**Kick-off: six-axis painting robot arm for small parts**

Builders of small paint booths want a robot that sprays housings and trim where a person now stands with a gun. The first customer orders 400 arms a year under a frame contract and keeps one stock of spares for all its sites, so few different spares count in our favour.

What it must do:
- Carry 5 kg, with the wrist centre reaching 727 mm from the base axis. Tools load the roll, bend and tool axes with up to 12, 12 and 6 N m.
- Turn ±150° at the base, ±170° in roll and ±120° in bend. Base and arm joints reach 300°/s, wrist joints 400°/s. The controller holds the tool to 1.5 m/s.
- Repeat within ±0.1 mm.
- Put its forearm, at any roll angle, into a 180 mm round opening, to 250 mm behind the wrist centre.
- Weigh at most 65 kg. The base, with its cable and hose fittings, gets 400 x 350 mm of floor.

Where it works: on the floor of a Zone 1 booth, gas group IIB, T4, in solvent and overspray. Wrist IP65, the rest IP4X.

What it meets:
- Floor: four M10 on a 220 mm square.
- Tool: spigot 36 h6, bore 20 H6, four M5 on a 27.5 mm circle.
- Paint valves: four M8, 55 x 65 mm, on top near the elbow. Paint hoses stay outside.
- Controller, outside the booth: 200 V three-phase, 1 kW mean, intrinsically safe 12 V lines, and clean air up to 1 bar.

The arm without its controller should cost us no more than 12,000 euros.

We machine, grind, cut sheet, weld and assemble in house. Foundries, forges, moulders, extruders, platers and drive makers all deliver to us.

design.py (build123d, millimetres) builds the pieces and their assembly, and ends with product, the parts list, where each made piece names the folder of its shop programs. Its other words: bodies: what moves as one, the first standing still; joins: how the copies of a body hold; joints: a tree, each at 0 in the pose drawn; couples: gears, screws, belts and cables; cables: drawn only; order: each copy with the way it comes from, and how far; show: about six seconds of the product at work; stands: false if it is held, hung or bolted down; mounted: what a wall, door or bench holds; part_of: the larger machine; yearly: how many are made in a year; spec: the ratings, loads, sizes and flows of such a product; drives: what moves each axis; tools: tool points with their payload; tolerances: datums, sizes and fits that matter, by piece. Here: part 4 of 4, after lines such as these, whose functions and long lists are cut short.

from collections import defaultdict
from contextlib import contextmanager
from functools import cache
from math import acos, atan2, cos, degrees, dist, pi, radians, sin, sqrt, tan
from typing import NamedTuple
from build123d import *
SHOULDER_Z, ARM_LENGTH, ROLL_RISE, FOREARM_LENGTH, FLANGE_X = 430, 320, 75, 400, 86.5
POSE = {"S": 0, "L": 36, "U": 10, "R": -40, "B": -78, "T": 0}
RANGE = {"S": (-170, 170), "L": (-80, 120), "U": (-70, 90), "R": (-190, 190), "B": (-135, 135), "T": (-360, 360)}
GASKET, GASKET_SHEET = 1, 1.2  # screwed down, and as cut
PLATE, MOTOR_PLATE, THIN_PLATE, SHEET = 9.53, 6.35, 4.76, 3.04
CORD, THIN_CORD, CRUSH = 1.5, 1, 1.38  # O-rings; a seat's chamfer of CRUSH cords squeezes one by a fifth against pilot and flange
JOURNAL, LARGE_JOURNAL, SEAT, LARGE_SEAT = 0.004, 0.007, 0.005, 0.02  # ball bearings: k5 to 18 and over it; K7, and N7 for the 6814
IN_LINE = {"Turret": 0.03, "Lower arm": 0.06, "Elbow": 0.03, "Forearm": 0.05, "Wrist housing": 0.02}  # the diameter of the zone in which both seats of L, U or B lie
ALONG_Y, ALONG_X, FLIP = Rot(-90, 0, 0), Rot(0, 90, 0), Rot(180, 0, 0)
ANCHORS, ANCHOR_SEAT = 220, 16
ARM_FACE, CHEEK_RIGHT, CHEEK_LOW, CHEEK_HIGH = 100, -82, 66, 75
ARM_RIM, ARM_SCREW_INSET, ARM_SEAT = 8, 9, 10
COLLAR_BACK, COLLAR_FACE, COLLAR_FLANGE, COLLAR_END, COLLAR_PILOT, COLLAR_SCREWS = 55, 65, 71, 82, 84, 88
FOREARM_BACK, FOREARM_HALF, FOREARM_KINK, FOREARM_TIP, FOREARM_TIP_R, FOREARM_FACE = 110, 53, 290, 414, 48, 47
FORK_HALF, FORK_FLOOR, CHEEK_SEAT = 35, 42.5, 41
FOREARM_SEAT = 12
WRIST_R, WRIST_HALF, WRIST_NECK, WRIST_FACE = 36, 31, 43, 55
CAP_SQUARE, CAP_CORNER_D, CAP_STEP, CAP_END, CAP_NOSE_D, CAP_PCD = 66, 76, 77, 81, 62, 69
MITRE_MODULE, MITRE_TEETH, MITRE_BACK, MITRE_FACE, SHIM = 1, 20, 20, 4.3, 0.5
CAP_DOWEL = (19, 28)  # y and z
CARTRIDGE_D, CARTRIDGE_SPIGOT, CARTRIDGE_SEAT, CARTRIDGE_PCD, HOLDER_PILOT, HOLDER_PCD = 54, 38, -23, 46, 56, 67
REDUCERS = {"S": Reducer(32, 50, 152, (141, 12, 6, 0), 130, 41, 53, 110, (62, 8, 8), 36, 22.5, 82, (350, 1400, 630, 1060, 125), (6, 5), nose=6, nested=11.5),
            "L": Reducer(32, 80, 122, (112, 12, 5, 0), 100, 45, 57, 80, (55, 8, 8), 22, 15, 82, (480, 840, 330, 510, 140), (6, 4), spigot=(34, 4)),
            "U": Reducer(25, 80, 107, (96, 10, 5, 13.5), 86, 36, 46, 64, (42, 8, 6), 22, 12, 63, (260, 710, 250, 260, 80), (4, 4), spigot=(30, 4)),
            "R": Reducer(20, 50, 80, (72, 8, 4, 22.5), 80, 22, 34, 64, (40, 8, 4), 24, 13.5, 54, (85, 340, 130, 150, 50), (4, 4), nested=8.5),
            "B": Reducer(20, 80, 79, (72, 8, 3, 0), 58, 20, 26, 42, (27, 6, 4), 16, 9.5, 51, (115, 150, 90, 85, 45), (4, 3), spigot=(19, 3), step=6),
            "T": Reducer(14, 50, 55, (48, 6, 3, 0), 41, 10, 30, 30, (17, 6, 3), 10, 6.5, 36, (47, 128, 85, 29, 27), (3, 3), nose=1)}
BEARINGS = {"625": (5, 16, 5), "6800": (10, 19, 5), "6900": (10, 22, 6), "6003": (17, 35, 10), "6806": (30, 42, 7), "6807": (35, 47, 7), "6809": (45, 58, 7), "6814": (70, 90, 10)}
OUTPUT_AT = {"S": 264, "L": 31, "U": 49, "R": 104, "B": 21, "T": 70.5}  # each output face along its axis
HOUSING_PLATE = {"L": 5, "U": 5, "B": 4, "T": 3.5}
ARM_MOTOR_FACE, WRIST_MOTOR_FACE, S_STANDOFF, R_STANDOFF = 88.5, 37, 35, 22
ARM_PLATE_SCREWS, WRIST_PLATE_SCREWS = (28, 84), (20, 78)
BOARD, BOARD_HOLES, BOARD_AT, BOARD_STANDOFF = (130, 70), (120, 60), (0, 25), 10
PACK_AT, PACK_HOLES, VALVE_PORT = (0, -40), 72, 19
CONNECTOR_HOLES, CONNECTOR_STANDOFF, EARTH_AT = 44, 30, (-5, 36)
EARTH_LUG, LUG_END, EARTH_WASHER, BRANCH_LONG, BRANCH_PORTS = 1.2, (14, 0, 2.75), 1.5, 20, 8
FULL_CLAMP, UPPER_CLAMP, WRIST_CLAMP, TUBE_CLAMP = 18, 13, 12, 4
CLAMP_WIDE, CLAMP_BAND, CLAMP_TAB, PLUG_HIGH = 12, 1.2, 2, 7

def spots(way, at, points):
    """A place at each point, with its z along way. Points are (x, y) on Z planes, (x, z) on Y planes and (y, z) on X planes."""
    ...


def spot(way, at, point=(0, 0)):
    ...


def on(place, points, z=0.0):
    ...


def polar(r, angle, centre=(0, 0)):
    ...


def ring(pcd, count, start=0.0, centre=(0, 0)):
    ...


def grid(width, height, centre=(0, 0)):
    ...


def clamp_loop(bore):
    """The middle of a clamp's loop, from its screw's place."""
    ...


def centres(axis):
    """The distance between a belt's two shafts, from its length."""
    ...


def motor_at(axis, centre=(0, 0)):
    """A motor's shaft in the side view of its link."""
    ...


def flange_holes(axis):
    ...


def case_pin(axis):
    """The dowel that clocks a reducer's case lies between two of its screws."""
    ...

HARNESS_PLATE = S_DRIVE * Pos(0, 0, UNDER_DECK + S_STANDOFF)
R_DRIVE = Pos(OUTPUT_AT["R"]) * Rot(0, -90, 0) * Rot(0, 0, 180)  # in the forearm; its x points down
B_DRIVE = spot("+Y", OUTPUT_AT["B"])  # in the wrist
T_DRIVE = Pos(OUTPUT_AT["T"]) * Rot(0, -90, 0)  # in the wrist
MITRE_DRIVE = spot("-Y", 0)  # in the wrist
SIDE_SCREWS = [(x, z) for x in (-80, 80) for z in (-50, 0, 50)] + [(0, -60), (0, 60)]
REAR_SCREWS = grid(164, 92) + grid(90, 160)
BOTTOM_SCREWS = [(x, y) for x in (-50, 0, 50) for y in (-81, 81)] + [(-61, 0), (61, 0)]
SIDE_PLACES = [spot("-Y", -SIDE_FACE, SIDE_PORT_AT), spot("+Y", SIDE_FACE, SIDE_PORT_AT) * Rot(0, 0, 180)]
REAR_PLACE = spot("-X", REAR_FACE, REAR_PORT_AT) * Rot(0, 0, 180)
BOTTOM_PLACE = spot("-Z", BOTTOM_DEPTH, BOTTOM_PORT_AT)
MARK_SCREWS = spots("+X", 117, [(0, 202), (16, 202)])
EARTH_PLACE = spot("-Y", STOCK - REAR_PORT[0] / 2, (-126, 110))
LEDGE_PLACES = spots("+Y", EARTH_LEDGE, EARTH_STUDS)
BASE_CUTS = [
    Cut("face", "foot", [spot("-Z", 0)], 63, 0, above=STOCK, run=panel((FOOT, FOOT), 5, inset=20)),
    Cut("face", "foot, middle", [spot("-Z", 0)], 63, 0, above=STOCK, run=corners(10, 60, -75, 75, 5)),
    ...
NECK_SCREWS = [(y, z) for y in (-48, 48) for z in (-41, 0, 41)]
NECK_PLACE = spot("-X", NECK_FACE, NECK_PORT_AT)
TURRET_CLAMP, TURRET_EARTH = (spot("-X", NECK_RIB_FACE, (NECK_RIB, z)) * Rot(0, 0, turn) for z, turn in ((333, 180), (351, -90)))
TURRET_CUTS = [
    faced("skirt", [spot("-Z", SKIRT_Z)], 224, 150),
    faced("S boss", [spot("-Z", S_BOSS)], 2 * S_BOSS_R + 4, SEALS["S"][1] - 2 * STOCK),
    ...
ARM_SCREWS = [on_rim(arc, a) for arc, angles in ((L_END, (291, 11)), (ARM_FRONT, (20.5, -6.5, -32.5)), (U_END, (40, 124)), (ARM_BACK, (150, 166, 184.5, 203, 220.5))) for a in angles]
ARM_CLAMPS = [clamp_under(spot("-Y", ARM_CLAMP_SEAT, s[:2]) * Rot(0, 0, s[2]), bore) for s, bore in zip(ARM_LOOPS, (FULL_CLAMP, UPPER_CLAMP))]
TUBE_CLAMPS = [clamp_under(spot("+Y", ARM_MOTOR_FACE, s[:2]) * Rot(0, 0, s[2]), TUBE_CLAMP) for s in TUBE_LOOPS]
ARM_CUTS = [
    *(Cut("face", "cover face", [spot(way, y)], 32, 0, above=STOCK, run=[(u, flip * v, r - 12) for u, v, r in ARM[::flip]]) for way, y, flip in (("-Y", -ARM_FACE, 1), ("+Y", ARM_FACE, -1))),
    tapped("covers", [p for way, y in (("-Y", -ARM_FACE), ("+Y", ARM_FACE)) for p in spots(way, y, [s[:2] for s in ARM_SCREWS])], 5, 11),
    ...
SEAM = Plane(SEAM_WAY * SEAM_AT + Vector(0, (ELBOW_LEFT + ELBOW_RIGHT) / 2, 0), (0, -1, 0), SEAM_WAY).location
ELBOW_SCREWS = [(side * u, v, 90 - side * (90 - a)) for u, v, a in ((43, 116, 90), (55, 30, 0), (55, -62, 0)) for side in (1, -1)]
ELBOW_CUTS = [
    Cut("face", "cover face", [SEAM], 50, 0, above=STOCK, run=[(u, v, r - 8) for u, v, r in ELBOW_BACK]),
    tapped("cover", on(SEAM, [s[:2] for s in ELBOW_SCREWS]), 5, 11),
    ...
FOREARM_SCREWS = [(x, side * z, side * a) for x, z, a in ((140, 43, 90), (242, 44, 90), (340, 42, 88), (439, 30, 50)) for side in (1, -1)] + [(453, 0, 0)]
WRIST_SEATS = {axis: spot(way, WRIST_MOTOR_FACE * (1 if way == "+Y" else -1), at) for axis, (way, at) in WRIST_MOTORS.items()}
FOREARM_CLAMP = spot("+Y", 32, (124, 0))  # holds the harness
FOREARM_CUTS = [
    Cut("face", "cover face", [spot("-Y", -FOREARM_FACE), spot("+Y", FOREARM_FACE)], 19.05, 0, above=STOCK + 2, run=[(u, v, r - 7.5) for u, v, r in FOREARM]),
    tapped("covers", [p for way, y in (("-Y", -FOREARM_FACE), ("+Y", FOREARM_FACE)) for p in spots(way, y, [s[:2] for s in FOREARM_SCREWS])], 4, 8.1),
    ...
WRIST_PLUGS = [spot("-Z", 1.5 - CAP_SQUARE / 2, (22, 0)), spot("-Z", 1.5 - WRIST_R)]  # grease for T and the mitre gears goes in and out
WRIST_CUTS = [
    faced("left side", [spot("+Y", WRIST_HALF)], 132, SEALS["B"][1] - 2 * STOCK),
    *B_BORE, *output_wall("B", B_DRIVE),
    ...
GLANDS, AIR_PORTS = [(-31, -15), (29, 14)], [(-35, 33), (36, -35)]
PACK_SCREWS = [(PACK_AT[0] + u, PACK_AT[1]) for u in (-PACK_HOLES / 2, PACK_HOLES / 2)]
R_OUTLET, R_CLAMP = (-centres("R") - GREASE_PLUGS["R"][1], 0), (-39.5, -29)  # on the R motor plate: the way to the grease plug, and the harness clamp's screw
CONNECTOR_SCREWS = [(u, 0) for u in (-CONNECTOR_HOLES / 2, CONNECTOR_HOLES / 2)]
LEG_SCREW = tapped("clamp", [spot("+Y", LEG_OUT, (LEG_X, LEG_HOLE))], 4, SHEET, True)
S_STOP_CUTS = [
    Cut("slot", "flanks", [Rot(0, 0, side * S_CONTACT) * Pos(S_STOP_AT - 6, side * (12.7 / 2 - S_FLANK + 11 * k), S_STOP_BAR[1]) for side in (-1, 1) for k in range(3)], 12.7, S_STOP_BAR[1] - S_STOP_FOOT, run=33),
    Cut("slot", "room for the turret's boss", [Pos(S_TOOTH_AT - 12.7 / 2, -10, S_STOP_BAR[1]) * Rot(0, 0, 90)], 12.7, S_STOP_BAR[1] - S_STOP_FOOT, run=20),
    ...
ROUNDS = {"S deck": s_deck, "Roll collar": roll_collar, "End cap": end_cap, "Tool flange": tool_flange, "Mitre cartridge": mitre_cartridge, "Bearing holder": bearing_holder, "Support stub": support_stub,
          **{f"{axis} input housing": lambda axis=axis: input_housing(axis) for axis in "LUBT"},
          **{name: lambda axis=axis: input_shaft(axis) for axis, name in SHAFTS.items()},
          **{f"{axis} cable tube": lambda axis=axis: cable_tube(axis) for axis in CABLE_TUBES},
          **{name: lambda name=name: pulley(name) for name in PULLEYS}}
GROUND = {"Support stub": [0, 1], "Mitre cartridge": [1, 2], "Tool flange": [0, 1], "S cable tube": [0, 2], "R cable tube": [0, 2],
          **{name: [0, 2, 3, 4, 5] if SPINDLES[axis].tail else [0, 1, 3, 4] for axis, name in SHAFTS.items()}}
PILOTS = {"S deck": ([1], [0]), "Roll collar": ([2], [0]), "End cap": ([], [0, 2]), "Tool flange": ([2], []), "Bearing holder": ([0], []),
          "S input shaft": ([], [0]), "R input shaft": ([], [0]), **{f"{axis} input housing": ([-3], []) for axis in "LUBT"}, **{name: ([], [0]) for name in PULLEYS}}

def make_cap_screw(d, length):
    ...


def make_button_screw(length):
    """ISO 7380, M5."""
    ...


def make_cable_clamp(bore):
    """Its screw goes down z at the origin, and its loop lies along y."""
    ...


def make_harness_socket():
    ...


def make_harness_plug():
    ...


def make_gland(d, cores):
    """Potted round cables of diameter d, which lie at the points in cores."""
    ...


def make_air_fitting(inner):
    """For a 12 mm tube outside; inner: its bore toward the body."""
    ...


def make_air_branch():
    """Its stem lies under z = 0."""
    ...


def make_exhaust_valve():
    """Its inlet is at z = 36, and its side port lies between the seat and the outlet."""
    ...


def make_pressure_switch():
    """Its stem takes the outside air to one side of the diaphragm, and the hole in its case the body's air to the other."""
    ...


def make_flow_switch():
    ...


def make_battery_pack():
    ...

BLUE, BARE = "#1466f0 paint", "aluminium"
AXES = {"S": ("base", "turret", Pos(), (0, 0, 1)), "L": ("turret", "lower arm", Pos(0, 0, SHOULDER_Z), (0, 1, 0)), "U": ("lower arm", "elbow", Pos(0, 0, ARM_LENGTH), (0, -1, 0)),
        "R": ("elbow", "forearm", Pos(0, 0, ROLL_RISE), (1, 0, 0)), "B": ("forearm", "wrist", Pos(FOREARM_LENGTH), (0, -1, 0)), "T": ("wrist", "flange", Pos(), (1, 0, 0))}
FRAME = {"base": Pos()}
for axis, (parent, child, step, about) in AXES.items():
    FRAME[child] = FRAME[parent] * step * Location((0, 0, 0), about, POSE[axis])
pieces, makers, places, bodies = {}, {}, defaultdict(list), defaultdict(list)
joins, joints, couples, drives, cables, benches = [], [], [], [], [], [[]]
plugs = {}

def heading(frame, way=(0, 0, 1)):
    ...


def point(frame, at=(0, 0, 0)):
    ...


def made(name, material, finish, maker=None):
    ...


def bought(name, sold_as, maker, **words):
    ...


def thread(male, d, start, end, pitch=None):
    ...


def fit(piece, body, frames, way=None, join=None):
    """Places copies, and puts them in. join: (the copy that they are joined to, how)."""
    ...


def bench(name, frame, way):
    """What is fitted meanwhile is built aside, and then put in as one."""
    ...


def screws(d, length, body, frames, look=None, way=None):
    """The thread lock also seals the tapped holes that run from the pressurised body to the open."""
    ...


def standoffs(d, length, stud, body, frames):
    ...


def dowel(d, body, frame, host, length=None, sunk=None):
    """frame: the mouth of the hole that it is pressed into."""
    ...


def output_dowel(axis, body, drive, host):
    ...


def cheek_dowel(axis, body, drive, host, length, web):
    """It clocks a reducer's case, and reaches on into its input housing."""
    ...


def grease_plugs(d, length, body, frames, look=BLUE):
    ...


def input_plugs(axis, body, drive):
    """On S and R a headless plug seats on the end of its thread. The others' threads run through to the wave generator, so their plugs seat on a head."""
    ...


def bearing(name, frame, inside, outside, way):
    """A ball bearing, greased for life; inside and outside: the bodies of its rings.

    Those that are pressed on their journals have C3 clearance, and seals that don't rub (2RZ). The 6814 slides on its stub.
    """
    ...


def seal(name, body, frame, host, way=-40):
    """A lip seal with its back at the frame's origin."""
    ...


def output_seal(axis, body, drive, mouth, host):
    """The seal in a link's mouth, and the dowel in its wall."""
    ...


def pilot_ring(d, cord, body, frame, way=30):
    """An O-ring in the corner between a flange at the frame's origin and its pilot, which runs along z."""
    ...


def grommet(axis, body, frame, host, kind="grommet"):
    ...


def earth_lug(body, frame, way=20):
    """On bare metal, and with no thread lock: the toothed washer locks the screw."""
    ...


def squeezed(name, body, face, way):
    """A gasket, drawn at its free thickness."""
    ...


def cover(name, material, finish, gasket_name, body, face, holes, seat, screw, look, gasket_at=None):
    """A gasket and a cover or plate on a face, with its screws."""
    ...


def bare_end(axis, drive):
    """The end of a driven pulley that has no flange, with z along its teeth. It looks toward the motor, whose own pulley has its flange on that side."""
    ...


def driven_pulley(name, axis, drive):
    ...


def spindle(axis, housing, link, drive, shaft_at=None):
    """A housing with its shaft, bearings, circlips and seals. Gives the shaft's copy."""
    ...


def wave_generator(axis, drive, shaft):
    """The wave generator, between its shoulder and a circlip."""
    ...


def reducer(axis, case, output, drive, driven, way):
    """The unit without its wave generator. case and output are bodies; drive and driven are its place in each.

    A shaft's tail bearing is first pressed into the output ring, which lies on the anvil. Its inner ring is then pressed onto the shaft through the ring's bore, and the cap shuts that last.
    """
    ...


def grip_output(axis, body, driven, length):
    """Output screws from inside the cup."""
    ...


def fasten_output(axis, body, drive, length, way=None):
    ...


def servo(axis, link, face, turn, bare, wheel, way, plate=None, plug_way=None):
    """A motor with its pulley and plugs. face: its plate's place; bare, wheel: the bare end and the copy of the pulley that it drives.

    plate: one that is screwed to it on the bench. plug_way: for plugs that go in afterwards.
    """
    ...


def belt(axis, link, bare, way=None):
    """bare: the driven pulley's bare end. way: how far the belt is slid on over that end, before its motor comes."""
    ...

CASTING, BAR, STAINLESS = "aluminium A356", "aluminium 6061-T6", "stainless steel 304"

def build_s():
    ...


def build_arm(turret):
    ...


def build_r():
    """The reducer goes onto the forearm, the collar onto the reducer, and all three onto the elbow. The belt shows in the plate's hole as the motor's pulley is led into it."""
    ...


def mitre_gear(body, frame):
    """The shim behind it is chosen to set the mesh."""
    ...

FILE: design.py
def build_wrist():
    forearm, wrist, flange = FRAME["forearm"], FRAME["wrist"], FRAME["flange"]
    centre = forearm * Pos(FOREARM_LENGTH)
    drive, driven, cross = centre * B_DRIVE, wrist * B_DRIVE, wrist * MITRE_DRIVE
    with bench("wrist housing", forearm * ALONG_X, 130):
        host = fit(made("Wrist housing", CASTING, BLUE), "wrist", wrist)
        output_seal("B", "wrist", driven, WRIST_HALF - OUTPUT_AT["B"], host)
        grease_plugs(4, 5, "wrist", [wrist * place for place in WRIST_PLUGS])
        dowel(3, "wrist", wrist * spot("+X", WRIST_FACE, CAP_DOWEL), host)
    cheek_dowel("B", "forearm", drive, "Forearm-1", 12, CHEEK_SEAT - FORK_HALF)
    with bench("B drive", drive, 50):
        shaft = spindle("B", made("B input housing", BAR, BARE), "forearm", drive)
        input_plugs("B", "forearm", drive)
        wheels = {"B": driven_pulley("Wrist pulley", "B", drive)}
        wave_generator("B", drive, shaft)
        reducer("B", "forearm", "wrist", drive, driven, -30)
        pilot_ring(REDUCERS["B"].pilot, THIN_CORD, "forearm", drive * Pos(0, 0, REDUCERS["B"].seat) * FLIP)
    screws(3, 16, "forearm", on(drive, flange_holes("B"), REDUCERS["B"].length + HOUSING_PLATE["B"]))
    fasten_output("B", "wrist", driven, 12, 100)
    meshed = cross * Rot(0, 0, 180 / MITRE_TEETH)
    with bench("mitre cartridge", cross, 60):
        spindle("mitre", made("Mitre cartridge", "steel C45", "zinc steel"), "wrist", cross, meshed)
        gears = [mitre_gear("mitre input", meshed)]
        pilot_ring(CARTRIDGE_SPIGOT, THIN_CORD, "wrist", cross * Pos(0, 0, -CARTRIDGE_SEAT) * FLIP)
    screws(3, 10, "wrist", on(cross, ring(CARTRIDGE_PCD, 4, 45), 4.5 - CARTRIDGE_SEAT), way=50)
    right = centre * MITRE_DRIVE
    with bench("bearing holder", right, 45):
        holder = fit(made("Bearing holder", BAR, BARE), "forearm", right)
        rings = bearing("6806", right * Pos(0, 0, CHEEK_SEAT), "wrist", "forearm", -30)
        joins.extend([[rings[0], "Mitre cartridge-1", "press"], [rings[1], holder, "press"]])
        seal("holder", "forearm", right * Pos(0, 0, FORK_HALF), holder)
        pilot_ring(HOLDER_PILOT, CORD, "forearm", right * Pos(0, 0, CHEEK_SEAT) * FLIP)
    screws(3, 10, "forearm", on(right, ring(HOLDER_PCD, 4, 45), CHEEK_SEAT + 4))
    wheels["T"] = driven_pulley("Wrist pulley", "mitre", meshed)
    drive, driven, g = wrist * T_DRIVE, flange * T_DRIVE, REDUCERS["T"]
    with bench("end cap", drive, -70):
        cap = fit(made("End cap", BAR, BLUE), "wrist", drive)
        seal("T", "wrist", drive * Pos(0, 0, OUTPUT_AT["T"] - CAP_END), cap)
        dowel(g.dowels[1], "wrist", drive * Pos(*case_pin("T"), g.seat), cap)
        with bench("T reducer", drive, 50):
            output_dowel("T", "flange", driven, fit(made("Tool flange", "alloy steel 42CrMo4", "nickel"), "flange", driven))
            reducer("T", "wrist", "flange", drive, driven, 20)
            grip_output("T", "flange", driven, 14)
        with bench("T pinion", drive, 40):
            shaft = spindle("T", made("T input housing", BAR, BARE), "wrist", drive)
            gears.append(mitre_gear("T input", drive * Pos(0, 0, OUTPUT_AT["T"]) * FLIP))
            wave_generator("T", drive, shaft)
        screws(3, 30, "wrist", on(drive, flange_holes("T"), g.length + HOUSING_PLATE["T"]))
        pilot_ring(g.flange, CORD, "wrist", drive * Pos(0, 0, OUTPUT_AT["T"] - WRIST_FACE), 60)
    screws(3, 30, "wrist", spots_in(wrist, "+X", CAP_STEP, ring(CAP_PCD, 4, 45)), BLUE)
    # The T motor also turns once for each turn of B, which the controller adds; the couple leaves that share out
    couples.append({"follows": "mitre input", "drive": "T input", "ratio": 1, "between": gears})
    for axis, bare in (("B", bare_end("B", centre * B_DRIVE)), ("T", bare_end("mitre", right))):
        face = forearm * WRIST_SEATS[axis]
        servo(axis, "forearm", face, 180, bare, wheels[axis], 130, "Wrist motor plate")
        screws(4, 12, "forearm", on(face, grid(*WRIST_PLATE_SCREWS), THIN_PLATE))
        belt(axis, "forearm", bare)


def spots_in(frame, *where):
    return [frame * place for place in spots(*where)]


REAR_PLATE, CONNECTION_PLATE = (place * Pos(0, 0, GASKET) for place in (REAR_PLACE, SIDE_PLACES[1]))
BOARD_PLACE = REAR_PLATE * Pos(*BOARD_AT, -BOARD_STANDOFF) * FLIP
PACK_PLACE = REAR_PLATE * Pos(*PACK_AT) * FLIP
VALVE_PLACE = CONNECTION_PLATE * Pos(*AIR_PORTS[1]) * FLIP
SWITCH_PLACE, FLOW_PLACE = VALVE_PLACE * Pos(-12, 0, VALVE_PORT) * Rot(0, -90, 0), VALVE_PLACE * Pos(0, 0, 36)
R_PLATE = FRAME["elbow"] * Pos(0, 0, ROLL_RISE) * R_DRIVE * Pos(*motor_at("R"), OUTPUT_AT["R"] - COLLAR_BACK + R_STANDOFF + THIN_PLATE) * FLIP
BRANCH_PLACE = CONNECTION_PLATE * Pos(*AIR_PORTS[0], PLATE - 20) * FLIP
# body, place on it, bore, and the screw's length
CLAMPS = {"base": ("base", HARNESS_PLATE * LEG_SCREW.places[0], FULL_CLAMP, 6), "turret": ("turret", TURRET_CLAMP, FULL_CLAMP, 10),
          "beyond L": ("lower arm", ARM_CLAMPS[0], FULL_CLAMP, 8), "ahead of U": ("lower arm", ARM_CLAMPS[1], UPPER_CLAMP, 8),
          "elbow": ("elbow", FRAME["elbow"].inverse() * R_PLATE * Pos(*R_CLAMP) * FLIP * Rot(0, 0, 90), UPPER_CLAMP, 6), "forearm": ("forearm", FOREARM_CLAMP, WRIST_CLAMP, 8),
          "low air": ("lower arm", TUBE_CLAMPS[0], TUBE_CLAMP, 8), "high air": ("lower arm", TUBE_CLAMPS[1], TUBE_CLAMP, 8)}
*POWER_CORES, EARTH_CORE = [(0, 0), *ring(12, 6, 120)]
CONNECTOR_PLACE = CONNECTION_PLATE * spot("-Z", -CONNECTOR_STANDOFF, GLANDS[0])
PLATE_EARTH = CONNECTION_PLATE * spot("-Z", 0, EARTH_AT) * Rot(0, 0, 90)


def build_covers():
    """The harness is drawn in first."""
    arm, elbow, forearm = FRAME["lower arm"], FRAME["elbow"], FRAME["forearm"]
    grommet("R", "elbow", R_PLATE * Pos(-centres("R")) * FLIP, "R motor plate-1", "slit grommet")
    for body, place, bore, length in CLAMPS.values():
        way = [(-20, 0, 110)] if body == "base" else 110
        fit(bought(f"Cable clamp {bore}", f"cushioned P-clip DIN 3016-1, {bore} x {CLAMP_WIDE}", lambda bore=bore: make_cable_clamp(bore), material=STAINLESS, finish="stainless steel"), body, FRAME[body] * place, way)
        screws(4, length, body, FRAME[body] * place * Pos(0, 0, CLAMP_TAB), way=110)
    earth_lug("turret", FRAME["turret"] * TURRET_EARTH, 90)
    for place in LEDGE_PLACES:
        earth_lug("base", place)
    right, left = arm * spot("-Y", -ARM_FACE), arm * spot("+Y", ARM_FACE)
    cover("Right arm cover", CASTING, BLUE, "Arm gasket", "lower arm", right, ARM_SCREWS, ARM_SEAT, (5, 20), BLUE)
    cover("Left arm cover", CASTING, BLUE, "Arm gasket", "lower arm", left, [(u, -v) for u, v, _ in ARM_SCREWS], ARM_SEAT, (5, 20), BLUE, left * Pos(0, 0, GASKET) * FLIP)
    cover("Elbow cover", CASTING, BLUE, "Elbow gasket", "elbow", elbow * SEAM, ELBOW_SCREWS, ARM_SEAT, (5, 20), BLUE)
    for way, y in (("-Y", -FOREARM_FACE), ("+Y", FOREARM_FACE)):
        cover("Forearm cover", CASTING, BLUE, "Forearm gasket", "forearm", forearm * spot(way, y), FOREARM_SCREWS, FOREARM_SEAT, (4, 20), BLUE)
    steel = "stainless steel"
    cover("Neck plate", STAINLESS, steel, "Neck gasket", "turret", FRAME["turret"] * NECK_PLACE, NECK_SCREWS, PLATE, (5, 20), steel)
    cover("Side plate", STAINLESS, steel, "Side gasket", "base", SIDE_PLACES[0], SIDE_SCREWS, PLATE, (5, 20), steel)
    squeezed("Side gasket", "base", SIDE_PLACES[1], 30)
    with bench("connection plate", CONNECTION_PLATE, 90):
        fit(made("Connection plate", STAINLESS, steel), "base", CONNECTION_PLATE)
        brass = {"material": "brass C360", "finish": "nickel"}
        for (word, d, cores), place in zip((("Power", 5, [*POWER_CORES, EARTH_CORE]), ("Signal", 9, [(0, 0)])), on(CONNECTION_PLATE, GLANDS, PLATE)):
            fit(bought(f"{word} cable gland", f"barrier cable gland M32 x 1.5, Ex, thread sealed, for {len(cores)} x {d} mm", lambda d=d, cores=cores: make_gland(d, cores), **brass,
                       threads=[thread(True, 32, (0, 0, 0), (0, 0, -14))]), "base", place, 40)
        for (word, inner, tubes), place in zip((("inlet", 6, "12 mm tube outside and 6 mm inside"), ("outlet", 8, "12 mm tube")), on(CONNECTION_PLATE, AIR_PORTS, PLATE)):
            fit(bought(f"Air {word} fitting", f"push-in air fitting M16 x 1.5, thread sealed, for {tubes}", lambda inner=inner: make_air_fitting(inner), **brass,
                       threads=[thread(True, 16, (0, 0, 0), (0, 0, -20))]), "base", place, 40)
        fit(bought("Air branch", "plug-in branch, stem of 6 mm to three tubes of 4", make_air_branch, **brass), "base", BRANCH_PLACE, 20, ("Air inlet fitting-1", "press"))
        fit(bought("Exhaust valve", "purge exhaust valve, opens at 0.03 MPa, with a port on its outlet side", make_exhaust_valve, material=BAR, finish=BARE,
                   threads=[thread(False, 16, (0, 0, 0), (0, 0, 13)), thread(False, 8, (-12, 0, VALVE_PORT), (-4, 0, VALVE_PORT), 1), thread(False, 12, (0, 0, 36), (0, 0, 26), 1)]), "base", VALVE_PLACE, 30)
        fit(bought("Pressure switch", "differential pressure switch 0.01 MPa, 24 V 0.1 A", make_pressure_switch, **brass, threads=[thread(True, 8, (0, 0, 0), (0, 0, -7), 1)]), "base", SWITCH_PLACE, 12)
        fit(bought("Flow switch", "air flow switch 50 l/min, 24 V 0.1 A", make_flow_switch, **brass, threads=[thread(True, 12, (0, 0, 0), (0, 0, -8), 1)]), "base", FLOW_PLACE, 20)
        earth_lug("base", PLATE_EARTH)
        standoffs(3, CONNECTOR_STANDOFF, 5, "base", on(CONNECTOR_PLACE, CONNECTOR_SCREWS, -CONNECTOR_STANDOFF))
        housing = {"material": "PBT-GF30 V0", "finish": "black plastic"}
        socket = fit(bought("Harness socket", "keyed panel socket, 36 poles, 250 V 13 A", make_harness_socket, **housing), "base", CONNECTOR_PLACE, 30)
        screws(3, 6, "base", on(CONNECTOR_PLACE, CONNECTOR_SCREWS, 2))
        fit(bought("Harness plug", "keyed plug, 36 poles, 250 V 13 A", make_harness_plug, **housing), "base", CONNECTOR_PLACE, 20, (socket, "press"))
    screws(5, 20, "base", on(CONNECTION_PLATE, SIDE_SCREWS, PLATE), steel)
    squeezed("Rear gasket", "base", REAR_PLACE, 30)
    with bench("rear plate", REAR_PLATE, 50):
        fit(made("Rear plate", STAINLESS, steel), "base", REAR_PLATE)
        standoffs(3, BOARD_STANDOFF, 5, "base", on(BOARD_PLACE, grid(*BOARD_HOLES), -BOARD_STANDOFF))
        fit(made("Encoder board", "FR4", "green plastic"), "base", BOARD_PLACE, 30)
        screws(3, 6, "base", on(BOARD_PLACE, grid(*BOARD_HOLES), 1.6))
        fit(bought("Battery pack", "lithium encoder battery pack 3.6 V 2.4 Ah, with fuse and leads", make_battery_pack, finish="grey plastic", grams=32), "base", PACK_PLACE, 30)
        screws(3, 6, "base", on(REAR_PLATE * FLIP, [(u, -v) for u, v in PACK_SCREWS], 2.5))
    screws(5, 20, "base", on(REAR_PLATE, REAR_SCREWS, PLATE), steel)
    squeezed("Bottom gasket", "base", BOTTOM_PLACE, 30)
    fit(made("Bottom plate", STAINLESS, steel), "base", BOTTOM_PLACE * Pos(0, 0, GASKET), 30)
    fit(bought("Bottom screw, thread lock", "ISO7380 M5x16", lambda: make_button_screw(16), finish=steel), "base", on(BOTTOM_PLACE, BOTTOM_SCREWS, GASKET + THIN_PLATE), 40)
    screws(4, 6, "base", MARK_SCREWS, BLUE)
    fit(bought("Earth screw", "ISO4762 M6x8", lambda: make_cap_screw(6, 8), finish=steel), "base", EARTH_PLACE, 40)
    # The anchor bolts are M10 x 35 and go on into the booth's floor; they are drawn and named only down to the mounting face
    bolt = bought("Anchor bolt", f"ISO4762 M10x{ANCHOR_SEAT}", lambda: make_cap_screw(10, ANCHOR_SEAT), finish=BLUE, hosted=True)
    for x, y in grid(ANCHORS, ANCHORS):
        fit(bolt, "base", Pos(x, y, ANCHOR_SEAT), [(0, 0, 40), (x, 2 * y, 0)])


build_arm(build_s())
build_r()
build_wrist()
build_covers()

# ---------------------------------------------------------------- harness
# Rails, all from the controller in its own cabinet:
#   200 V three-phase from six servo amplifiers, through the power gland:
#     L 4.5 A (13 A peak), S and U 2.8 A (9.3 A), R 1.6 A (5.8 A), B and T 0.9 A (2.8 A), on cores of 0.5 mm2. The harness unplugs behind the gland.
#   24 V from the brake relays, 0.3 A a brake, on a pair in each power cable. The stop circuit and the two air switches open the contactors and drop the brakes.
#   Twice 12 V, 0.45 A, intrinsically safe, from two barriers through the signal gland to J1 of the encoder board. Barrier and cable have 8.9 ohm;
#     three encoders take 2.2 W from each, which is 0.25 A and leaves 9 V for a converter that works down to 8.
#     Two blocking diodes in each channel keep the charge of the board's capacitors out of the cable, which runs through the booth.
#   Twice 5 V, 0.4 A, from the board's converters to the encoders with their serial pairs: J3 to J5 for S, L and U, and J6 to J8 for R, B and T.
#   3.6 V from the battery pack on J2, 0.2 mA, for the encoders' turn counters; the encoders measure it and warn of a flat cell.
#   The pressure switch's contact goes to J9 and the flow switch's to J10, each on two cores, and through J1 to the controller's safety inputs.
#   Earth: a core of 6 mm2 comes through the power gland to a stud in the base casting, which also has the outer earth screw. From two studs beside it leads go to the connection plate
#     and to a stud in the turret casting. A core in each power cable goes to its motor's frame, and so to its link; the wrist holds nothing live.
# Air, from the controller's air unit: to purge, 0.1 MPa drives 80 l/min through three thin tubes, to the forearm and to both ends of the room under the left arm cover, from where it
#   sweeps past the L and U motors. The body rises to 0.035 MPa, which opens the exhaust valve, and the flow switch starts a timer of 5 minutes.
#   In work the unit holds 0.02 MPa, the valve is shut, and the pressure switch compares the body with the outlet.
# The amplifiers' fuses and the barriers lie in the controller.
BOARD_SOCKETS = {"S": (-36, 20), "L": (-14, 20), "U": (8, 20), "R": (-36, -20), "B": (-14, -20), "T": (8, -20), "signal": (34, 0), "battery": (-36, 0), "pressure": (-22, -2.5), "flow": (-6, -2.5)}
LEADS = {"power": (5, "orange plastic"), "encoder": (4.5, "black plastic"), "air": (4, "white plastic"), "earth": (3, "#7fb000 plastic")}
PAIRS = [f"{axis} {kind}" for axis in "BTRUL" for kind in ("power", "encoder")]
# the leads round a bundle, those in its core, and its diameter where it lies free
FULL, UPPER, LAST = (PAIRS, ["far air", "low air", "high air", "turret earth"], 20.5), (PAIRS[:6], ["far air"], 14.5), ([*PAIRS[:4], "far air"], [], 12.5)


def in_cheek(bundle, x, y, z, angle):
    return bundle, "lower arm", (x, y, z), (cos(radians(angle)), 0, sin(radians(angle))), across(angle)


def across(angle):
    return sin(radians(angle)), 0, -cos(radians(angle))


def in_clamp(bundle, name, sense, wide):
    """Both ends of a clamp, which draws the bundle down to its bore. sense: 1 if the bundle runs along the clamp's y."""
    body, place, bore, _ = CLAMPS[name]
    return [((*bundle[:2], bore), body, point(place * Pos(0, end * sense * CLAMP_WIDE / 2), clamp_loop(bore)), heading(place, (0, sense, 0)), wide) for end in (-1, 1)]


# Bundle, body, point, heading, and the way across it from which its leads are counted. The harness is clamped on both sides of S, L, U and R, so that no twist or pull reaches a plug.
# Between the clamps it lies loose in the grommets and tubes: a hanging loop of 0.4 m takes the twist of S, and 0.5 m that of R.
LOOP_X, LOOP_Y, _ = point(CLAMPS["base"][1], clamp_loop(FULL_CLAMP))
LOOP_WIDE = (-LOOP_Y, LOOP_X, 0)
TO_TURRET = [*in_clamp(FULL, "base", -1, LOOP_WIDE), (FULL, "base", (LOOP_X, LOOP_Y, 82), (0, 0, -1), LOOP_WIDE), (FULL, "base", (LOOP_X / 2, LOOP_Y / 2, 40), (-LOOP_X, -LOOP_Y, 0), LOOP_WIDE),
             (FULL, "base", (0, 0, 82), (0, 0, 1), LOOP_WIDE), (FULL, "base", (0, 0, 150), (0, 0, 1), (1, 1, 0)), (FULL, "turret", (0, 0, 285), (0, 0, 1), (1, 0, 0)), *in_clamp(FULL, "turret", 1, (1, 0, 0))]
TO_ARM = [*TO_TURRET, (FULL, "lower arm", (2, -74, -3), (0, -1, 0), across(125)), in_cheek(FULL, -15, -107, 22, 125), *in_clamp(FULL, "beyond L", 1, across(125))]

TO_ELBOW = [*TO_ARM, in_cheek(UPPER, -72, -106, 160, 90), *in_clamp(UPPER, "ahead of U", 1, across(54)), in_cheek(UPPER, -16, -106, 298, 54),
            (UPPER, "lower arm", (2, -76, ARM_LENGTH + 3), (0, 1, 0), across(54)), (UPPER, "elbow", (14, -47, 21), (0.4, 0.4, 1), (1, 0.2, -0.5)), *in_clamp(UPPER, "elbow", 1, (1, 0, 0))]
TO_FOREARM = [*TO_ELBOW, *((LAST, *station) for station in (
    ("elbow", (10, -41, 106), (-0.3, 0.6, 1), (1, 0, 0.3)), ("elbow", (7, 8, 117), (0, 1, -0.3), (1, 0.1, 0.4)), ("elbow", (-3, 42, 84), (-0.5, 0.2, -1), (1, 1, -0.3)),
    ("elbow", (-52, 37, 64), (-1, -0.9, 0.2), (-1, 0.9, -0.9)), ("elbow", (-49, -6, 77), (1, -0.7, 0.2), (-0.7, -1, 0)), ("elbow", (18, 0, ROLL_RISE), (1, 0, 0), (0, -1, 0.2)),
    ("forearm", (OUTPUT_AT["R"] + 6, 0, 0), (1, 0, 0), (0, -1, -0.4)), ("forearm", (135, -10, -7), (1, -0.5, -0.9), (-0.7, -1, -0.2)),
    ("forearm", (150, -4, -30), (0.3, 1, -0.9), (-0.1, -0.9, -1)), ("forearm", (148, 23, -35), (-0.4, 1, 0.4), (-0.1, 0.4, -1)))), *in_clamp(LAST, "forearm", -1, (-0.4, 1, 0))]


def via(body, at, way):
    return [body, point(FRAME[body], at), heading(FRAME[body], Vector(way).normalized())]


def in_lane(name, stations):
    """A lead's points in the bundle."""
    points = []
    for (outer, core, d), body, at, way, wide in stations:
        if name in outer:
            u, v = polar((d - LEADS[name.split()[1]][0]) / 2, 360 * (outer.index(name) - 1.5) / len(outer) - 90)
        else:
            u, v = ring(1.4 * len(core) * (len(core) > 1), len(core))[core.index(name)]
        high = Vector(way).cross(Vector(wide)).normalized()
        points.append(via(body, Vector(at) + high.cross(Vector(way)).normalized() * u + high * v, way))
    return points


def end_at(body, frame, at, way):
    return [body, point(frame, at), heading(frame, way)]


def into_plug(axis, kind):
    return end_at(MOTOR_LINK[axis], plugs[axis][kind == "encoder"], (0, 0, PLUG_HIGH), (0, 0, -1))


def from_board(socket, way=1):
    return end_at("base", BOARD_PLACE, (*BOARD_SOCKETS[socket], 1.6), (0, 0, way))


def at_lug(body, frame, way):
    return end_at(body, frame, LUG_END, (way, 0, 0))


def lead(d, finish, *through):
    cables.append({"d": d, "finish": finish, "through": list(through)})


def service_loop(name):
    return [via("base", *p) for p in SERVICE_LOOPS[name]]


def in_harness(name, start, approach, *end):
    """start, end: its first and last points. approach: the bundle's stations that it takes on its way to the base's clamp."""
    trunk, body, own = BRANCHES[name]
    lead(*LEADS[name.split()[1]], *start, *in_lane(name, approach + trunk), *(via(body, *p) for p in own), *end)


MOTOR_LINK = {"S": "base", "L": "lower arm", "U": "lower arm", "R": "elbow", "B": "forearm", "T": "forearm"}
FROM_LEFT = [(FULL, "base", (76, 30, 126), (0.2, -1, 0.6), (1, 0, 0)), (FULL, "base", (76, -10, 156), (0, -1, 0), (1, 0, 0))]
# Every lead from the body to the board hangs in a service loop, so that the rear plate comes a hand's breadth off with its plugs on. The incoming earth core has one for the connection plate.
FROM_REAR = [(FULL, "base", at, way, (0, 1, 0)) for at, way in (((-82, -60, 100), (0.4, -0.4, -1)), ((-36, -80, 52), (1, 0, 0)), ((10, -74, 104), (0.1, 0.1, 1)), ((46, -60, 152), (1, 0.4, 0)))]
SERVICE_LOOPS = {
    "S encoder": [((-116, 48, 70), (0.1, 0.3, -1)), ((-94, 68, 44), (0.9, 0.8, 0.1)), ((-34, 100, 46), (0.6, -0.4, -0.2)), ((-30, 66, 30), (-0.9, -1, -0.3))],
    "signal": [((-50, 74, 108), (-0.7, -0.1, -0.6)), ((-96, 48, 34), (-0.3, -0.8, -0.3)), ((-96, -36, 86), (-0.1, -0.1, 0.6))],
    "pressure": [((48, 78, 66), (-0.2, -1, -0.6)), ((-10, 64, 38), (-1, 0.6, -0.1)), ((-72, 76, 112), (-0.5, -0.4, 1)), ((-102, 46, 144), (-0.5, -0.9, -0.1))],
    "flow": [((-46, 56, 40), (-0.6, 0.3, -1)), ((-100, 78, 42), (-0.8, -0.2, 1)), ((-100, 16, 126), (-0.8, -0.6, 1))],
    "earth": [((21, 115, 114), (-1, -0.4, 0.2)), ((9, 90, 116), (0.1, -1, 0)), ((7, 56, 114), (-0.8, -1, 0)), ((-23, 52, 110), (-1, 0.8, -0.1)), ((-25, 84, 109), (0.4, 1, 0)), ((-22, 113, 116), (-0.6, 1, 0.3))],
}
# how far a lead follows the bundle, and its own points after that
BRANCHES = {
    "L power": (TO_ARM, "lower arm", [((-75, -93, 106), (-0.2, 0.4, 1)), ((-77, -52, 139), (0.2, 1, 0.3))]),
    "L encoder": (TO_ARM, "lower arm", [((-81, -92, 101), (-0.2, 0.5, 1))]),
    "U power": (TO_ARM, "lower arm", [((-56, -96, 109), (0, 0.2, 1)), ((-39, -82, 163), (0.5, 0.3, 1)), ((-21, -41, 180), (0, 1, -0.1))]),
    "U encoder": (TO_ARM, "lower arm", [((-46, -98, 117), (0.3, 0.1, 1)), ((-18, -71, 174), (0, 0.7, 1))]),
    "R power": (TO_ELBOW, "elbow", [((2, -40, 84), (-1, -0.2, 0)), ((-16, -44, 60), (0, 0, -1)), ((-20, -38, -18), (-0.2, 0.4, -1)), ((-35, -17, -38), (-0.6, 1, 0))]),
    "R encoder": (TO_ELBOW, "elbow", [((0, -44, 84), (-1, -0.2, 0)), ((-22, -44, 60), (0, 0, -1)), ((-32, -40, -16), (-0.4, 0.2, -1)), ((-54, -20, -37), (-0.8, 1, 0))]),
    "B power": (TO_FOREARM, "forearm", [((129, 22, 26), (-0.4, -1, 0.2)), ((124, -7, 20), (0.2, -1, -0.5))]),
    "B encoder": (TO_FOREARM, "forearm", [((125, 22, 29), (0, -1, 0.5)), ((123, -25, 18), (0.1, -1, -0.5))]),
    "T power": (TO_FOREARM, "forearm", [((155, 25, 33), (1, -0.5, 0.2)), ((204, 21, 38), (1, 0, 0)), ((215, 21, 33.5), (1, 0, -1)), ((220, 21, 22), (0, 0, -1)), ((220, 21, 9), (0, 0, -1)), ((224.5, 21, -2), (1, 0, -1))]),
    "T encoder": (TO_FOREARM, "forearm", [((152, 50, 31), (1, 0.1, 0.2)), ((202, 47, 24), (1, -0.1, -0.5))]),
    "far air": (TO_FOREARM, "forearm", [((155, 27, 26), (1, -0.5, 0.3)), ((188, 10, 36), (1, -0.3, 0.1)), ((295, 6, 40), (1, 0, 0))]),
    "low air": (TO_ARM, "lower arm", [((-64, -80, 110), (0, 1, 0.5)), ((-59, 74, 130), (0, 1, 0)), ((-60, 95, 106), (-0.1, 0, -1)), *((p, way) for *_, p, way, _ in in_clamp(LAST, "low air", 1, None)), ((-64, 96, -24), (0.4, 0.3, -1))]),
    "high air": (TO_ARM, "lower arm", [((-50, -102, 150), (0.1, 0, 1)), ((-42, -60, 200), (0, 1, 0)), ((-45, 70, 195), (0, 1, 0)), ((-26, 94, 208), (1, 0, 0.8)), *((p, way) for *_, p, way, _ in in_clamp(LAST, "high air", -1, None)), ((28, 100, 258), (0.6, 0.6, 1))]),
    "turret earth": (TO_TURRET, "turret", [((-10, 1, 367), (-0.4, 0.3, 1)), ((-5, 9, 378), (1, 0.6, 0.2))]),
}
for axis, core in zip(AXES, POWER_CORES):
    gland, socket, mouth = (end_at("base", CONNECTION_PLATE * Pos(*GLANDS[0]), (*core, z), (0, 0, -1)) for z in (PLATE + 20, 8 - CONNECTOR_STANDOFF, -28 - CONNECTOR_STANDOFF))
    lead(*LEADS["power"], gland, socket)
    if axis == "S":
        lead(*LEADS["power"], mouth, into_plug("S", "power"))
        lead(*LEADS["encoder"], from_board("S"), *service_loop("S encoder"), into_plug("S", "encoder"))
    else:
        in_harness(f"{axis} power", [mouth], FROM_LEFT, into_plug(axis, "power"))
        in_harness(f"{axis} encoder", [from_board(axis)], FROM_REAR, into_plug(axis, "encoder"))
for name, port in zip(FULL[1], ring(BRANCH_PORTS, 3)):
    in_harness(name, [end_at("base", BRANCH_PLACE, (*port, z), (0, 0, 1)) for z in (10, BRANCH_LONG + 2)], FROM_LEFT)
lead(9, "blue plastic", end_at("base", CONNECTION_PLATE, (*GLANDS[1], PLATE + 20), (0, 0, -1)), end_at("base", CONNECTION_PLATE, (*GLANDS[1], -16), (0, 0, -1)),
     *service_loop("signal"), from_board("signal", -1))
lead(5, LEADS["earth"][1], *(end_at("base", CONNECTION_PLATE * Pos(*GLANDS[0]), (*EARTH_CORE, z), (0, 0, -1)) for z in (PLATE + 20, -5)),
     *service_loop("earth"), at_lug("base", LEDGE_PLACES[0], -1))
in_harness("turret earth", [at_lug("base", LEDGE_PLACES[1], 1), via("base", (-16, 100, 141), (0.5, -1, 0)), via("base", (50, 56, 128), (1, -0.5, -0.3))], FROM_LEFT, at_lug("turret", FRAME["turret"] * TURRET_EARTH, -1))
lead(*LEADS["earth"], at_lug("base", LEDGE_PLACES[2], 1), via("base", (-24, 108, 161), (0, -1, 0)), via("base", (-4, 70, 156), (1, 0, -0.3)), via("base", (15, 118, 130), (0, 1, 0)), at_lug("base", PLATE_EARTH, -1))
for side, finish in ((-1, "red plastic"), (1, "black plastic")):
    lead(1.5, finish, end_at("base", PACK_PLACE, (-20 + 2 * side, 0, 19), (0, 0, 1)), via("base", (-112, 26 - 2 * side, 92), (0, 0.2, 1)),
         end_at("base", BOARD_PLACE * Pos(side), (*BOARD_SOCKETS["battery"], 1.6), (0, 0, -1)))
lead(3, "grey plastic", end_at("base", SWITCH_PLACE, (0, 0, 26), (0, 0, 1)), *service_loop("pressure"), from_board("pressure", -1))
lead(3, "grey plastic", end_at("base", FLOW_PLACE, (0, 7, 24), (0, 0, 1)), *service_loop("flow"), from_board("flow", -1))


# ---------------------------------------------------------------- the product
def copies(piece):
    shape = makers[piece]()
    return [place * shape for place in places[piece]]


def takes_bearing(d):
    return any(0 < round(big - d, 3) <= LARGE_SEAT for _, big, _ in BEARINGS.values())


def bands(steps, size):
    return [{"at": [0, 0, round((z0 + z1) / 2, 2)], "d": round(d, 3), "size": size} for d, z0, z1 in steps]


def dowel_bands(cuts, position=0.04):
    return [{"at": point(c.places[0], (0, 0, -c.depth / 2)), "d": c.d, "size": "H7", "position": position} for c in cuts if c.kind == "ream" and len(c.places) == 1]


def seat_band(c, zone):
    band = {"at": point(c.places[0], (0, 0, -min(c.depth / 2, 4))), "d": c.d, "size": "JS7" if takes_bearing(c.d) else "H7" if c.in_line else "H8"}
    return band | {"position": zone} if c.in_line else band


def line_datums(cuts):
    """A: the face on which the reducer lies. B: the larger of its joint's seats, with which the other is in line."""
    seats = [c for c in cuts if c.in_line]
    pilot, large = seats[0], max(seats, key=lambda c: c.d)
    return [point(pilot.places[0], (*polar(pilot.d / 2 + 2, 75), 0)), point(large.places[0], (*polar(large.d / 2, 55), -2))]


def close_sizes():
    """The bands of what is ground, of pilots and dowel holes, of the seats for ball bearings, and of the bores in the castings that take a pilot or a seal."""
    features = defaultdict(list)
    for name, maker in ROUNDS.items():
        shape, cuts = maker()[:2]
        outside, inside, (pilots, recesses) = shape.steps(), shape.steps(inside=True), PILOTS.get(name, ([], []))
        if name == "Tool flange":
            features[name] += bands(outside[:2], "h6") + bands(inside[:1], "H6")
        else:
            features[name] += bands([outside[k] for k in GROUND.get(name, ())], "js5")
        features[name] += bands([outside[k] for k in pilots], "js7") + bands([step for step in inside if takes_bearing(step[0])], "JS7") + dowel_bands(cuts)
        for k in recesses:
            features[name] += bands([inside[k]], "JS7" if inside[k][0] % 1 else "H7")
    castings = {"Base": BASE_CUTS, "Turret": TURRET_CUTS, "Lower arm": ARM_CUTS, "Elbow": ELBOW_CUTS, "Forearm": FOREARM_CUTS, "Wrist housing": WRIST_CUTS}
    for name, cuts in {**castings, "S stop block": S_STOP_CUTS}.items():
        features[name] += [seat_band(c, IN_LINE.get(name)) for c in cuts if c.kind == "seat"] + dowel_bands(cuts, 0.06 if name == "Lower arm" else 0.04)
    datums = {name: {"datums": line_datums(castings[name])} for name in IN_LINE}
    return {name: {"general": "ISO 2768-mK", **datums.get(name, {}), "features": some} for name, some in features.items() if some}


if __name__ == "__main__":
    assembly = Compound(children=[
        *copies("Base"),  # Base
        *copies("Dowel 5x16"),  # Dowel 5x16
        *copies("S deck"),  # S deck
        *copies("S input shaft"),  # S input shaft
        *copies("Bearing 6809-2RZ C3 inner ring"),  # Bearing 6809-2RZ C3 inner ring
        *copies("Bearing 6809-2RZ C3 outer ring"),  # Bearing 6809-2RZ C3 outer ring
        *copies("Shaft seal 30x37"),  # Shaft seal 30x37
        *copies("Snap ring 58"),  # Snap ring 58
        *copies("Shaft seal 45x58"),  # Shaft seal 45x58
        *copies("Grease plug M6x6, thread lock"),  # Grease plug M6x6, thread lock
        *copies("Diamond pin 5x16"),  # Diamond pin 5x16
        *copies("Dowel 10x20"),  # Dowel 10x20
        *copies("Key 5x14"),  # Key 5x14
        *copies("S pulley"),  # S pulley
        *copies("Set screw M4x6, thread lock"),  # Set screw M4x6, thread lock
        *copies("S wave generator"),  # S wave generator
        *copies("Shaft circlip 42"),  # Shaft circlip 42
        *copies("O-ring 90x1.5"),  # O-ring 90x1.5
        *copies("S crossed roller outer ring"),  # S crossed roller outer ring
        *copies("S circular spline"),  # S circular spline
        *copies("S crossed roller inner ring"),  # S crossed roller inner ring
        *copies("S flexspline"),  # S flexspline
        *copies("Screw M6x20, thread lock"),  # Screw M6x20, thread lock
        *copies("O-ring 188x1.5"),  # O-ring 188x1.5
        *copies("Standoff M5x35"),  # Standoff M5x35
        *copies("S belt"),  # S belt
        *copies("400 W motor stator"),  # 400 W motor stator
        *copies("400 W motor rotor"),  # 400 W motor rotor
        *copies("400 W motor brake"),  # 400 W motor brake
        *copies("400 W motor encoder"),  # 400 W motor encoder
        *copies("S motor plate"),  # S motor plate
        *copies("Screw M5x12, thread lock"),  # Screw M5x12, thread lock
        *copies("Motor pulley"),  # Motor pulley
        *copies("Power plug"),  # Power plug
        *copies("Encoder plug"),  # Encoder plug
        *copies("Harness plate"),  # Harness plate
        *copies("Grommet 31"),  # Grommet 31
        *copies("Screw M5x16, thread lock"),  # Screw M5x16, thread lock
        *copies("S stop block"),  # S stop block
        *copies("Screw M8x16, thread lock"),  # Screw M8x16, thread lock
        *copies("S stop pad"),  # S stop pad
        *copies("Turret"),  # Turret
        *copies("Shaft seal 130x145"),  # Shaft seal 130x145
        *copies("Diamond pin 6x16"),  # Diamond pin 6x16
        *copies("S cable tube"),  # S cable tube
        *copies("Shaft seal 100x115"),  # Shaft seal 100x115
        *copies("Dowel 6x16"),  # Dowel 6x16
        *copies("Painted screw M6x8, thread lock"),  # Painted screw M6x8, thread lock
        *copies("L rear stop pad"),  # L rear stop pad
        *copies("L stop pad"),  # L stop pad
        *copies("Screw M8x20, thread lock"),  # Screw M8x20, thread lock
        *copies("Driver hole plug, thread lock"),  # Driver hole plug, thread lock
        *copies("Bearing 6814-2RS inner ring"),  # Bearing 6814-2RS inner ring
        *copies("Bearing 6814-2RS outer ring"),  # Bearing 6814-2RS outer ring
        *copies("Shaft seal 70x92"),  # Shaft seal 70x92
        *copies("Lower arm"),  # Lower arm
        *copies("Painted screw M12x16, thread lock"),  # Painted screw M12x16, thread lock
        *copies("Stop bolt, thread lock"),  # Stop bolt, thread lock
        *copies("Stop buffer"),  # Stop buffer
        *copies("Screw M12x25, thread lock"),  # Screw M12x25, thread lock
        *copies("Screw M8x25, thread lock"),  # Screw M8x25, thread lock
        *copies("Stop nut, thread lock"),  # Stop nut, thread lock
        *copies("Stop bush, thread lock"),  # Stop bush, thread lock
        *copies("Stop ring"),  # Stop ring
        *copies("Diamond pin 4x20"),  # Diamond pin 4x20
        *copies("L input housing"),  # L input housing
        *copies("L input shaft"),  # L input shaft
        *copies("Bearing 6003-2RZ C3 inner ring"),  # Bearing 6003-2RZ C3 inner ring
        *copies("Bearing 6003-2RZ C3 outer ring"),  # Bearing 6003-2RZ C3 outer ring
        *copies("Shaft circlip 17"),  # Shaft circlip 17
        *copies("Snap ring 35"),  # Snap ring 35
        *copies("Shaft seal 20x35"),  # Shaft seal 20x35
        *copies("Screw M6x6, thread lock"),  # Screw M6x6, thread lock
        *copies("L pulley"),  # L pulley
        *copies("L wave generator"),  # L wave generator
        *copies("Shaft circlip 14"),  # Shaft circlip 14
        *copies("Bearing 6900-2RZ C3 inner ring"),  # Bearing 6900-2RZ C3 inner ring
        *copies("Bearing 6900-2RZ C3 outer ring"),  # Bearing 6900-2RZ C3 outer ring
        *copies("L crossed roller outer ring"),  # L crossed roller outer ring
        *copies("L circular spline"),  # L circular spline
        *copies("L crossed roller inner ring"),  # L crossed roller inner ring
        *copies("L flexspline"),  # L flexspline
        *copies("Sealing cap 22"),  # Sealing cap 22
        *copies("O-ring 100x1"),  # O-ring 100x1
        *copies("Screw M5x25, thread lock"),  # Screw M5x25, thread lock
        *copies("Support stub"),  # Support stub
        *copies("O-ring 80x1.5"),  # O-ring 80x1.5
        *copies("Elbow"),  # Elbow
        *copies("Shaft seal 86x100"),  # Shaft seal 86x100
        *copies("Dowel 4x10"),  # Dowel 4x10
        *copies("U input housing"),  # U input housing
        *copies("U input shaft"),  # U input shaft
        *copies("U pulley"),  # U pulley
        *copies("U wave generator"),  # U wave generator
        *copies("O-ring 71x1.5"),  # O-ring 71x1.5
        *copies("U crossed roller outer ring"),  # U crossed roller outer ring
        *copies("U circular spline"),  # U circular spline
        *copies("U crossed roller inner ring"),  # U crossed roller inner ring
        *copies("U flexspline"),  # U flexspline
        *copies("O-ring 86x1"),  # O-ring 86x1
        *copies("600 W motor stator"),  # 600 W motor stator
        *copies("600 W motor rotor"),  # 600 W motor rotor
        *copies("600 W motor brake"),  # 600 W motor brake
        *copies("600 W motor encoder"),  # 600 W motor encoder
        *copies("Arm motor plate"),  # Arm motor plate
        *copies("L belt"),  # L belt
        *copies("U belt"),  # U belt
        *copies("Forearm"),  # Forearm
        *copies("Shaft seal 80x90"),  # Shaft seal 80x90
        *copies("R cable tube"),  # R cable tube
        *copies("Painted grease plug M4x3, thread lock"),  # Painted grease plug M4x3, thread lock
        *copies("R crossed roller outer ring"),  # R crossed roller outer ring
        *copies("R circular spline"),  # R circular spline
        *copies("R crossed roller inner ring"),  # R crossed roller inner ring
        *copies("R flexspline"),  # R flexspline
        *copies("Screw M4x16, thread lock"),  # Screw M4x16, thread lock
        *copies("O-ring 62x1.5"),  # O-ring 62x1.5
        *copies("Roll collar"),  # Roll collar
        *copies("R input shaft"),  # R input shaft
        *copies("Bearing 6807-2RZ C3 inner ring"),  # Bearing 6807-2RZ C3 inner ring
        *copies("Bearing 6807-2RZ C3 outer ring"),  # Bearing 6807-2RZ C3 outer ring
        *copies("Shaft seal 20x26"),  # Shaft seal 20x26
        *copies("Snap ring 47"),  # Snap ring 47
        *copies("Shaft seal 35x47"),  # Shaft seal 35x47
        *copies("Grease plug M4x4, thread lock"),  # Grease plug M4x4, thread lock
        *copies("Key 2x6"),  # Key 2x6
        *copies("R pulley"),  # R pulley
        *copies("Set screw M3x3, thread lock"),  # Set screw M3x3, thread lock
        *copies("R wave generator"),  # R wave generator
        *copies("Shaft circlip 30"),  # Shaft circlip 30
        *copies("Screw M4x30, thread lock"),  # Screw M4x30, thread lock
        *copies("O-ring 84x1.5"),  # O-ring 84x1.5
        *copies("Standoff M4x22"),  # Standoff M4x22
        *copies("Painted screw M5x16, thread lock"),  # Painted screw M5x16, thread lock
        *copies("R belt"),  # R belt
        *copies("R motor plate"),  # R motor plate
        *copies("Screw M4x10, thread lock"),  # Screw M4x10, thread lock
        *copies("200 W motor stator"),  # 200 W motor stator
        *copies("200 W motor rotor"),  # 200 W motor rotor
        *copies("200 W motor brake"),  # 200 W motor brake
        *copies("200 W motor encoder"),  # 200 W motor encoder
        *copies("Key 4x18"),  # Key 4x18
        *copies("R motor pulley"),  # R motor pulley
        *copies("Wrist housing"),  # Wrist housing
        *copies("Shaft seal 58x66"),  # Shaft seal 58x66
        *copies("Painted grease plug M4x5, thread lock"),  # Painted grease plug M4x5, thread lock
        *copies("Dowel 3x8"),  # Dowel 3x8
        *copies("Diamond pin 3x12"),  # Diamond pin 3x12
        *copies("B input housing"),  # B input housing
        *copies("B input shaft"),  # B input shaft
        *copies("Shaft circlip 10"),  # Shaft circlip 10
        *copies("Snap ring 22"),  # Snap ring 22
        *copies("Shaft seal 12x22"),  # Shaft seal 12x22
        *copies("Screw M4x5, thread lock"),  # Screw M4x5, thread lock
        *copies("Wrist pulley"),  # Wrist pulley
        *copies("B wave generator"),  # B wave generator
        *copies("Shaft circlip 8"),  # Shaft circlip 8
        *copies("Bearing 625-2RZ C3 inner ring"),  # Bearing 625-2RZ C3 inner ring
        *copies("Bearing 625-2RZ C3 outer ring"),  # Bearing 625-2RZ C3 outer ring
        *copies("O-ring 59x1.5"),  # O-ring 59x1.5
        *copies("B crossed roller outer ring"),  # B crossed roller outer ring
        *copies("B circular spline"),  # B circular spline
        *copies("B crossed roller inner ring"),  # B crossed roller inner ring
        *copies("B flexspline"),  # B flexspline
        *copies("Sealing cap 16"),  # Sealing cap 16
        *copies("O-ring 64x1"),  # O-ring 64x1
        *copies("Screw M3x16, thread lock"),  # Screw M3x16, thread lock
        *copies("Screw M4x12, thread lock"),  # Screw M4x12, thread lock
        *copies("Mitre cartridge"),  # Mitre cartridge
        *copies("Mitre shaft"),  # Mitre shaft
        *copies("Bearing 6800-2RZ C3 inner ring"),  # Bearing 6800-2RZ C3 inner ring
        *copies("Bearing 6800-2RZ C3 outer ring"),  # Bearing 6800-2RZ C3 outer ring
        *copies("Snap ring 19"),  # Snap ring 19
        *copies("Shaft seal 10x19"),  # Shaft seal 10x19
        *copies("Mitre shim"),  # Mitre shim
        *copies("Mitre gear"),  # Mitre gear
        *copies("O-ring 38x1"),  # O-ring 38x1
        *copies("Screw M3x10, thread lock"),  # Screw M3x10, thread lock
        *copies("Bearing holder"),  # Bearing holder
        *copies("Bearing 6806-2RZ C3 inner ring"),  # Bearing 6806-2RZ C3 inner ring
        *copies("Bearing 6806-2RZ C3 outer ring"),  # Bearing 6806-2RZ C3 outer ring
        *copies("Shaft seal 30x42"),  # Shaft seal 30x42
        *copies("O-ring 56x1.5"),  # O-ring 56x1.5
        *copies("End cap"),  # End cap
        *copies("Shaft seal 40x47"),  # Shaft seal 40x47
        *copies("Tool flange"),  # Tool flange
        *copies("T crossed roller outer ring"),  # T crossed roller outer ring
        *copies("T circular spline"),  # T circular spline
        *copies("T crossed roller inner ring"),  # T crossed roller inner ring
        *copies("T flexspline"),  # T flexspline
        *copies("Screw M3x14, thread lock"),  # Screw M3x14, thread lock
        *copies("T input housing"),  # T input housing
        *copies("T input shaft"),  # T input shaft
        *copies("T wave generator"),  # T wave generator
        *copies("Screw M3x30, thread lock"),  # Screw M3x30, thread lock
        *copies("O-ring 55x1.5"),  # O-ring 55x1.5
        *copies("Painted screw M3x30, thread lock"),  # Painted screw M3x30, thread lock
        *copies("100 W motor stator"),  # 100 W motor stator
        *copies("100 W motor rotor"),  # 100 W motor rotor
        *copies("100 W motor brake"),  # 100 W motor brake
        *copies("100 W motor encoder"),  # 100 W motor encoder
        *copies("Wrist motor plate"),  # Wrist motor plate
        *copies("B belt"),  # B belt
        *copies("T belt"),  # T belt
        *copies("Grommet 26"),  # Grommet 26
        *copies("Cable clamp 18"),  # Cable clamp 18
        *copies("Screw M4x6, thread lock"),  # Screw M4x6, thread lock
        *copies("Screw M4x8, thread lock"),  # Screw M4x8, thread lock
        *copies("Cable clamp 13"),  # Cable clamp 13
        *copies("Cable clamp 12"),  # Cable clamp 12
        *copies("Cable clamp 4"),  # Cable clamp 4
        *copies("Earth lug"),  # Earth lug
        *copies("Earthing screw"),  # Earthing screw
        *copies("Arm gasket"),  # Arm gasket
        *copies("Right arm cover"),  # Right arm cover
        *copies("Painted screw M5x20, thread lock"),  # Painted screw M5x20, thread lock
        *copies("Left arm cover"),  # Left arm cover
        *copies("Elbow gasket"),  # Elbow gasket
        *copies("Elbow cover"),  # Elbow cover
        *copies("Forearm gasket"),  # Forearm gasket
        *copies("Forearm cover"),  # Forearm cover
        *copies("Painted screw M4x20, thread lock"),  # Painted screw M4x20, thread lock
        *copies("Neck gasket"),  # Neck gasket
        *copies("Neck plate"),  # Neck plate
        *copies("Plate screw M5x20, thread lock"),  # Plate screw M5x20, thread lock
        *copies("Side gasket"),  # Side gasket
        *copies("Side plate"),  # Side plate
        *copies("Connection plate"),  # Connection plate
        *copies("Power cable gland"),  # Power cable gland
        *copies("Signal cable gland"),  # Signal cable gland
        *copies("Air inlet fitting"),  # Air inlet fitting
        *copies("Air outlet fitting"),  # Air outlet fitting
        *copies("Air branch"),  # Air branch
        *copies("Exhaust valve"),  # Exhaust valve
        *copies("Pressure switch"),  # Pressure switch
        *copies("Flow switch"),  # Flow switch
        *copies("Standoff M3x30"),  # Standoff M3x30
        *copies("Harness socket"),  # Harness socket
        *copies("Screw M3x6, thread lock"),  # Screw M3x6, thread lock
        *copies("Harness plug"),  # Harness plug
        *copies("Rear gasket"),  # Rear gasket
        *copies("Rear plate"),  # Rear plate
        *copies("Standoff M3x10"),  # Standoff M3x10
        *copies("Encoder board"),  # Encoder board
        *copies("Battery pack"),  # Battery pack
        *copies("Bottom gasket"),  # Bottom gasket
        *copies("Bottom plate"),  # Bottom plate
        *copies("Bottom screw, thread lock"),  # Bottom screw, thread lock
        *copies("Painted screw M4x6, thread lock"),  # Painted screw M4x6, thread lock
        *copies("Earth screw"),  # Earth screw
        *copies("Anchor bolt"),  # Anchor bolt
    ])

product = {
    "name": "Six-axis painting robot arm",
    "yearly": 400,
    "pieces": pieces,
    "bodies": dict(bodies),
    "joins": joins,
    "joints": [{"name": axis, "type": "hinge", "on": parent, "moves": child, "at": point(FRAME[child]), "axis": heading(FRAME[child], about), "range": [end - POSE[axis] for end in RANGE[axis]]}
               for axis, (parent, child, _, about) in AXES.items()] + joints,
    "couples": couples,
    "drives": drives,
    "tools": [{"on": "Tool flange-1", "at": point(FRAME["flange"], (FLANGE_X, 0, 0)), "payload_kg": 5}],
    "cables": cables,
    "order": benches[0],
    "stands": False,
    "mounted": ["Base-1"],
    "part_of": "paint booth",
    "tolerances": close_sizes(),
    "show": [{"move": {"S": -50, "L": -16, "U": -10, "R": 40, "B": 68}, "seconds": 1},
             {"move": {"S": 50, "L": -6, "U": 0, "T": 90}, "seconds": 1.2},
             {"move": {"L": 14, "U": -5, "B": 103}, "seconds": 0.6},
             {"move": {"S": -50, "T": -90}, "seconds": 1.2},
             {"move": {"S": 125, "L": -40, "U": 35, "R": 130, "B": 20, "T": 280}, "seconds": 1.4},
             {"move": {axis: 0 for axis in AXES}, "seconds": 1.2}],
    "spec": {"grams": 57000, "volts": 200, "watts": 1000, "ip": 65, "mates": [["Base-1", "holes 220"], ["Tool flange-1", "PCD 27.5"]],
             "flows": [{"of": "air", "bar": 0.35, "in": point(CONNECTION_PLATE, (*AIR_PORTS[0], PLATE + 5)), "out": point(CONNECTION_PLATE, (*AIR_PORTS[1], PLATE + 5)), "bore": 2.5}]},
}
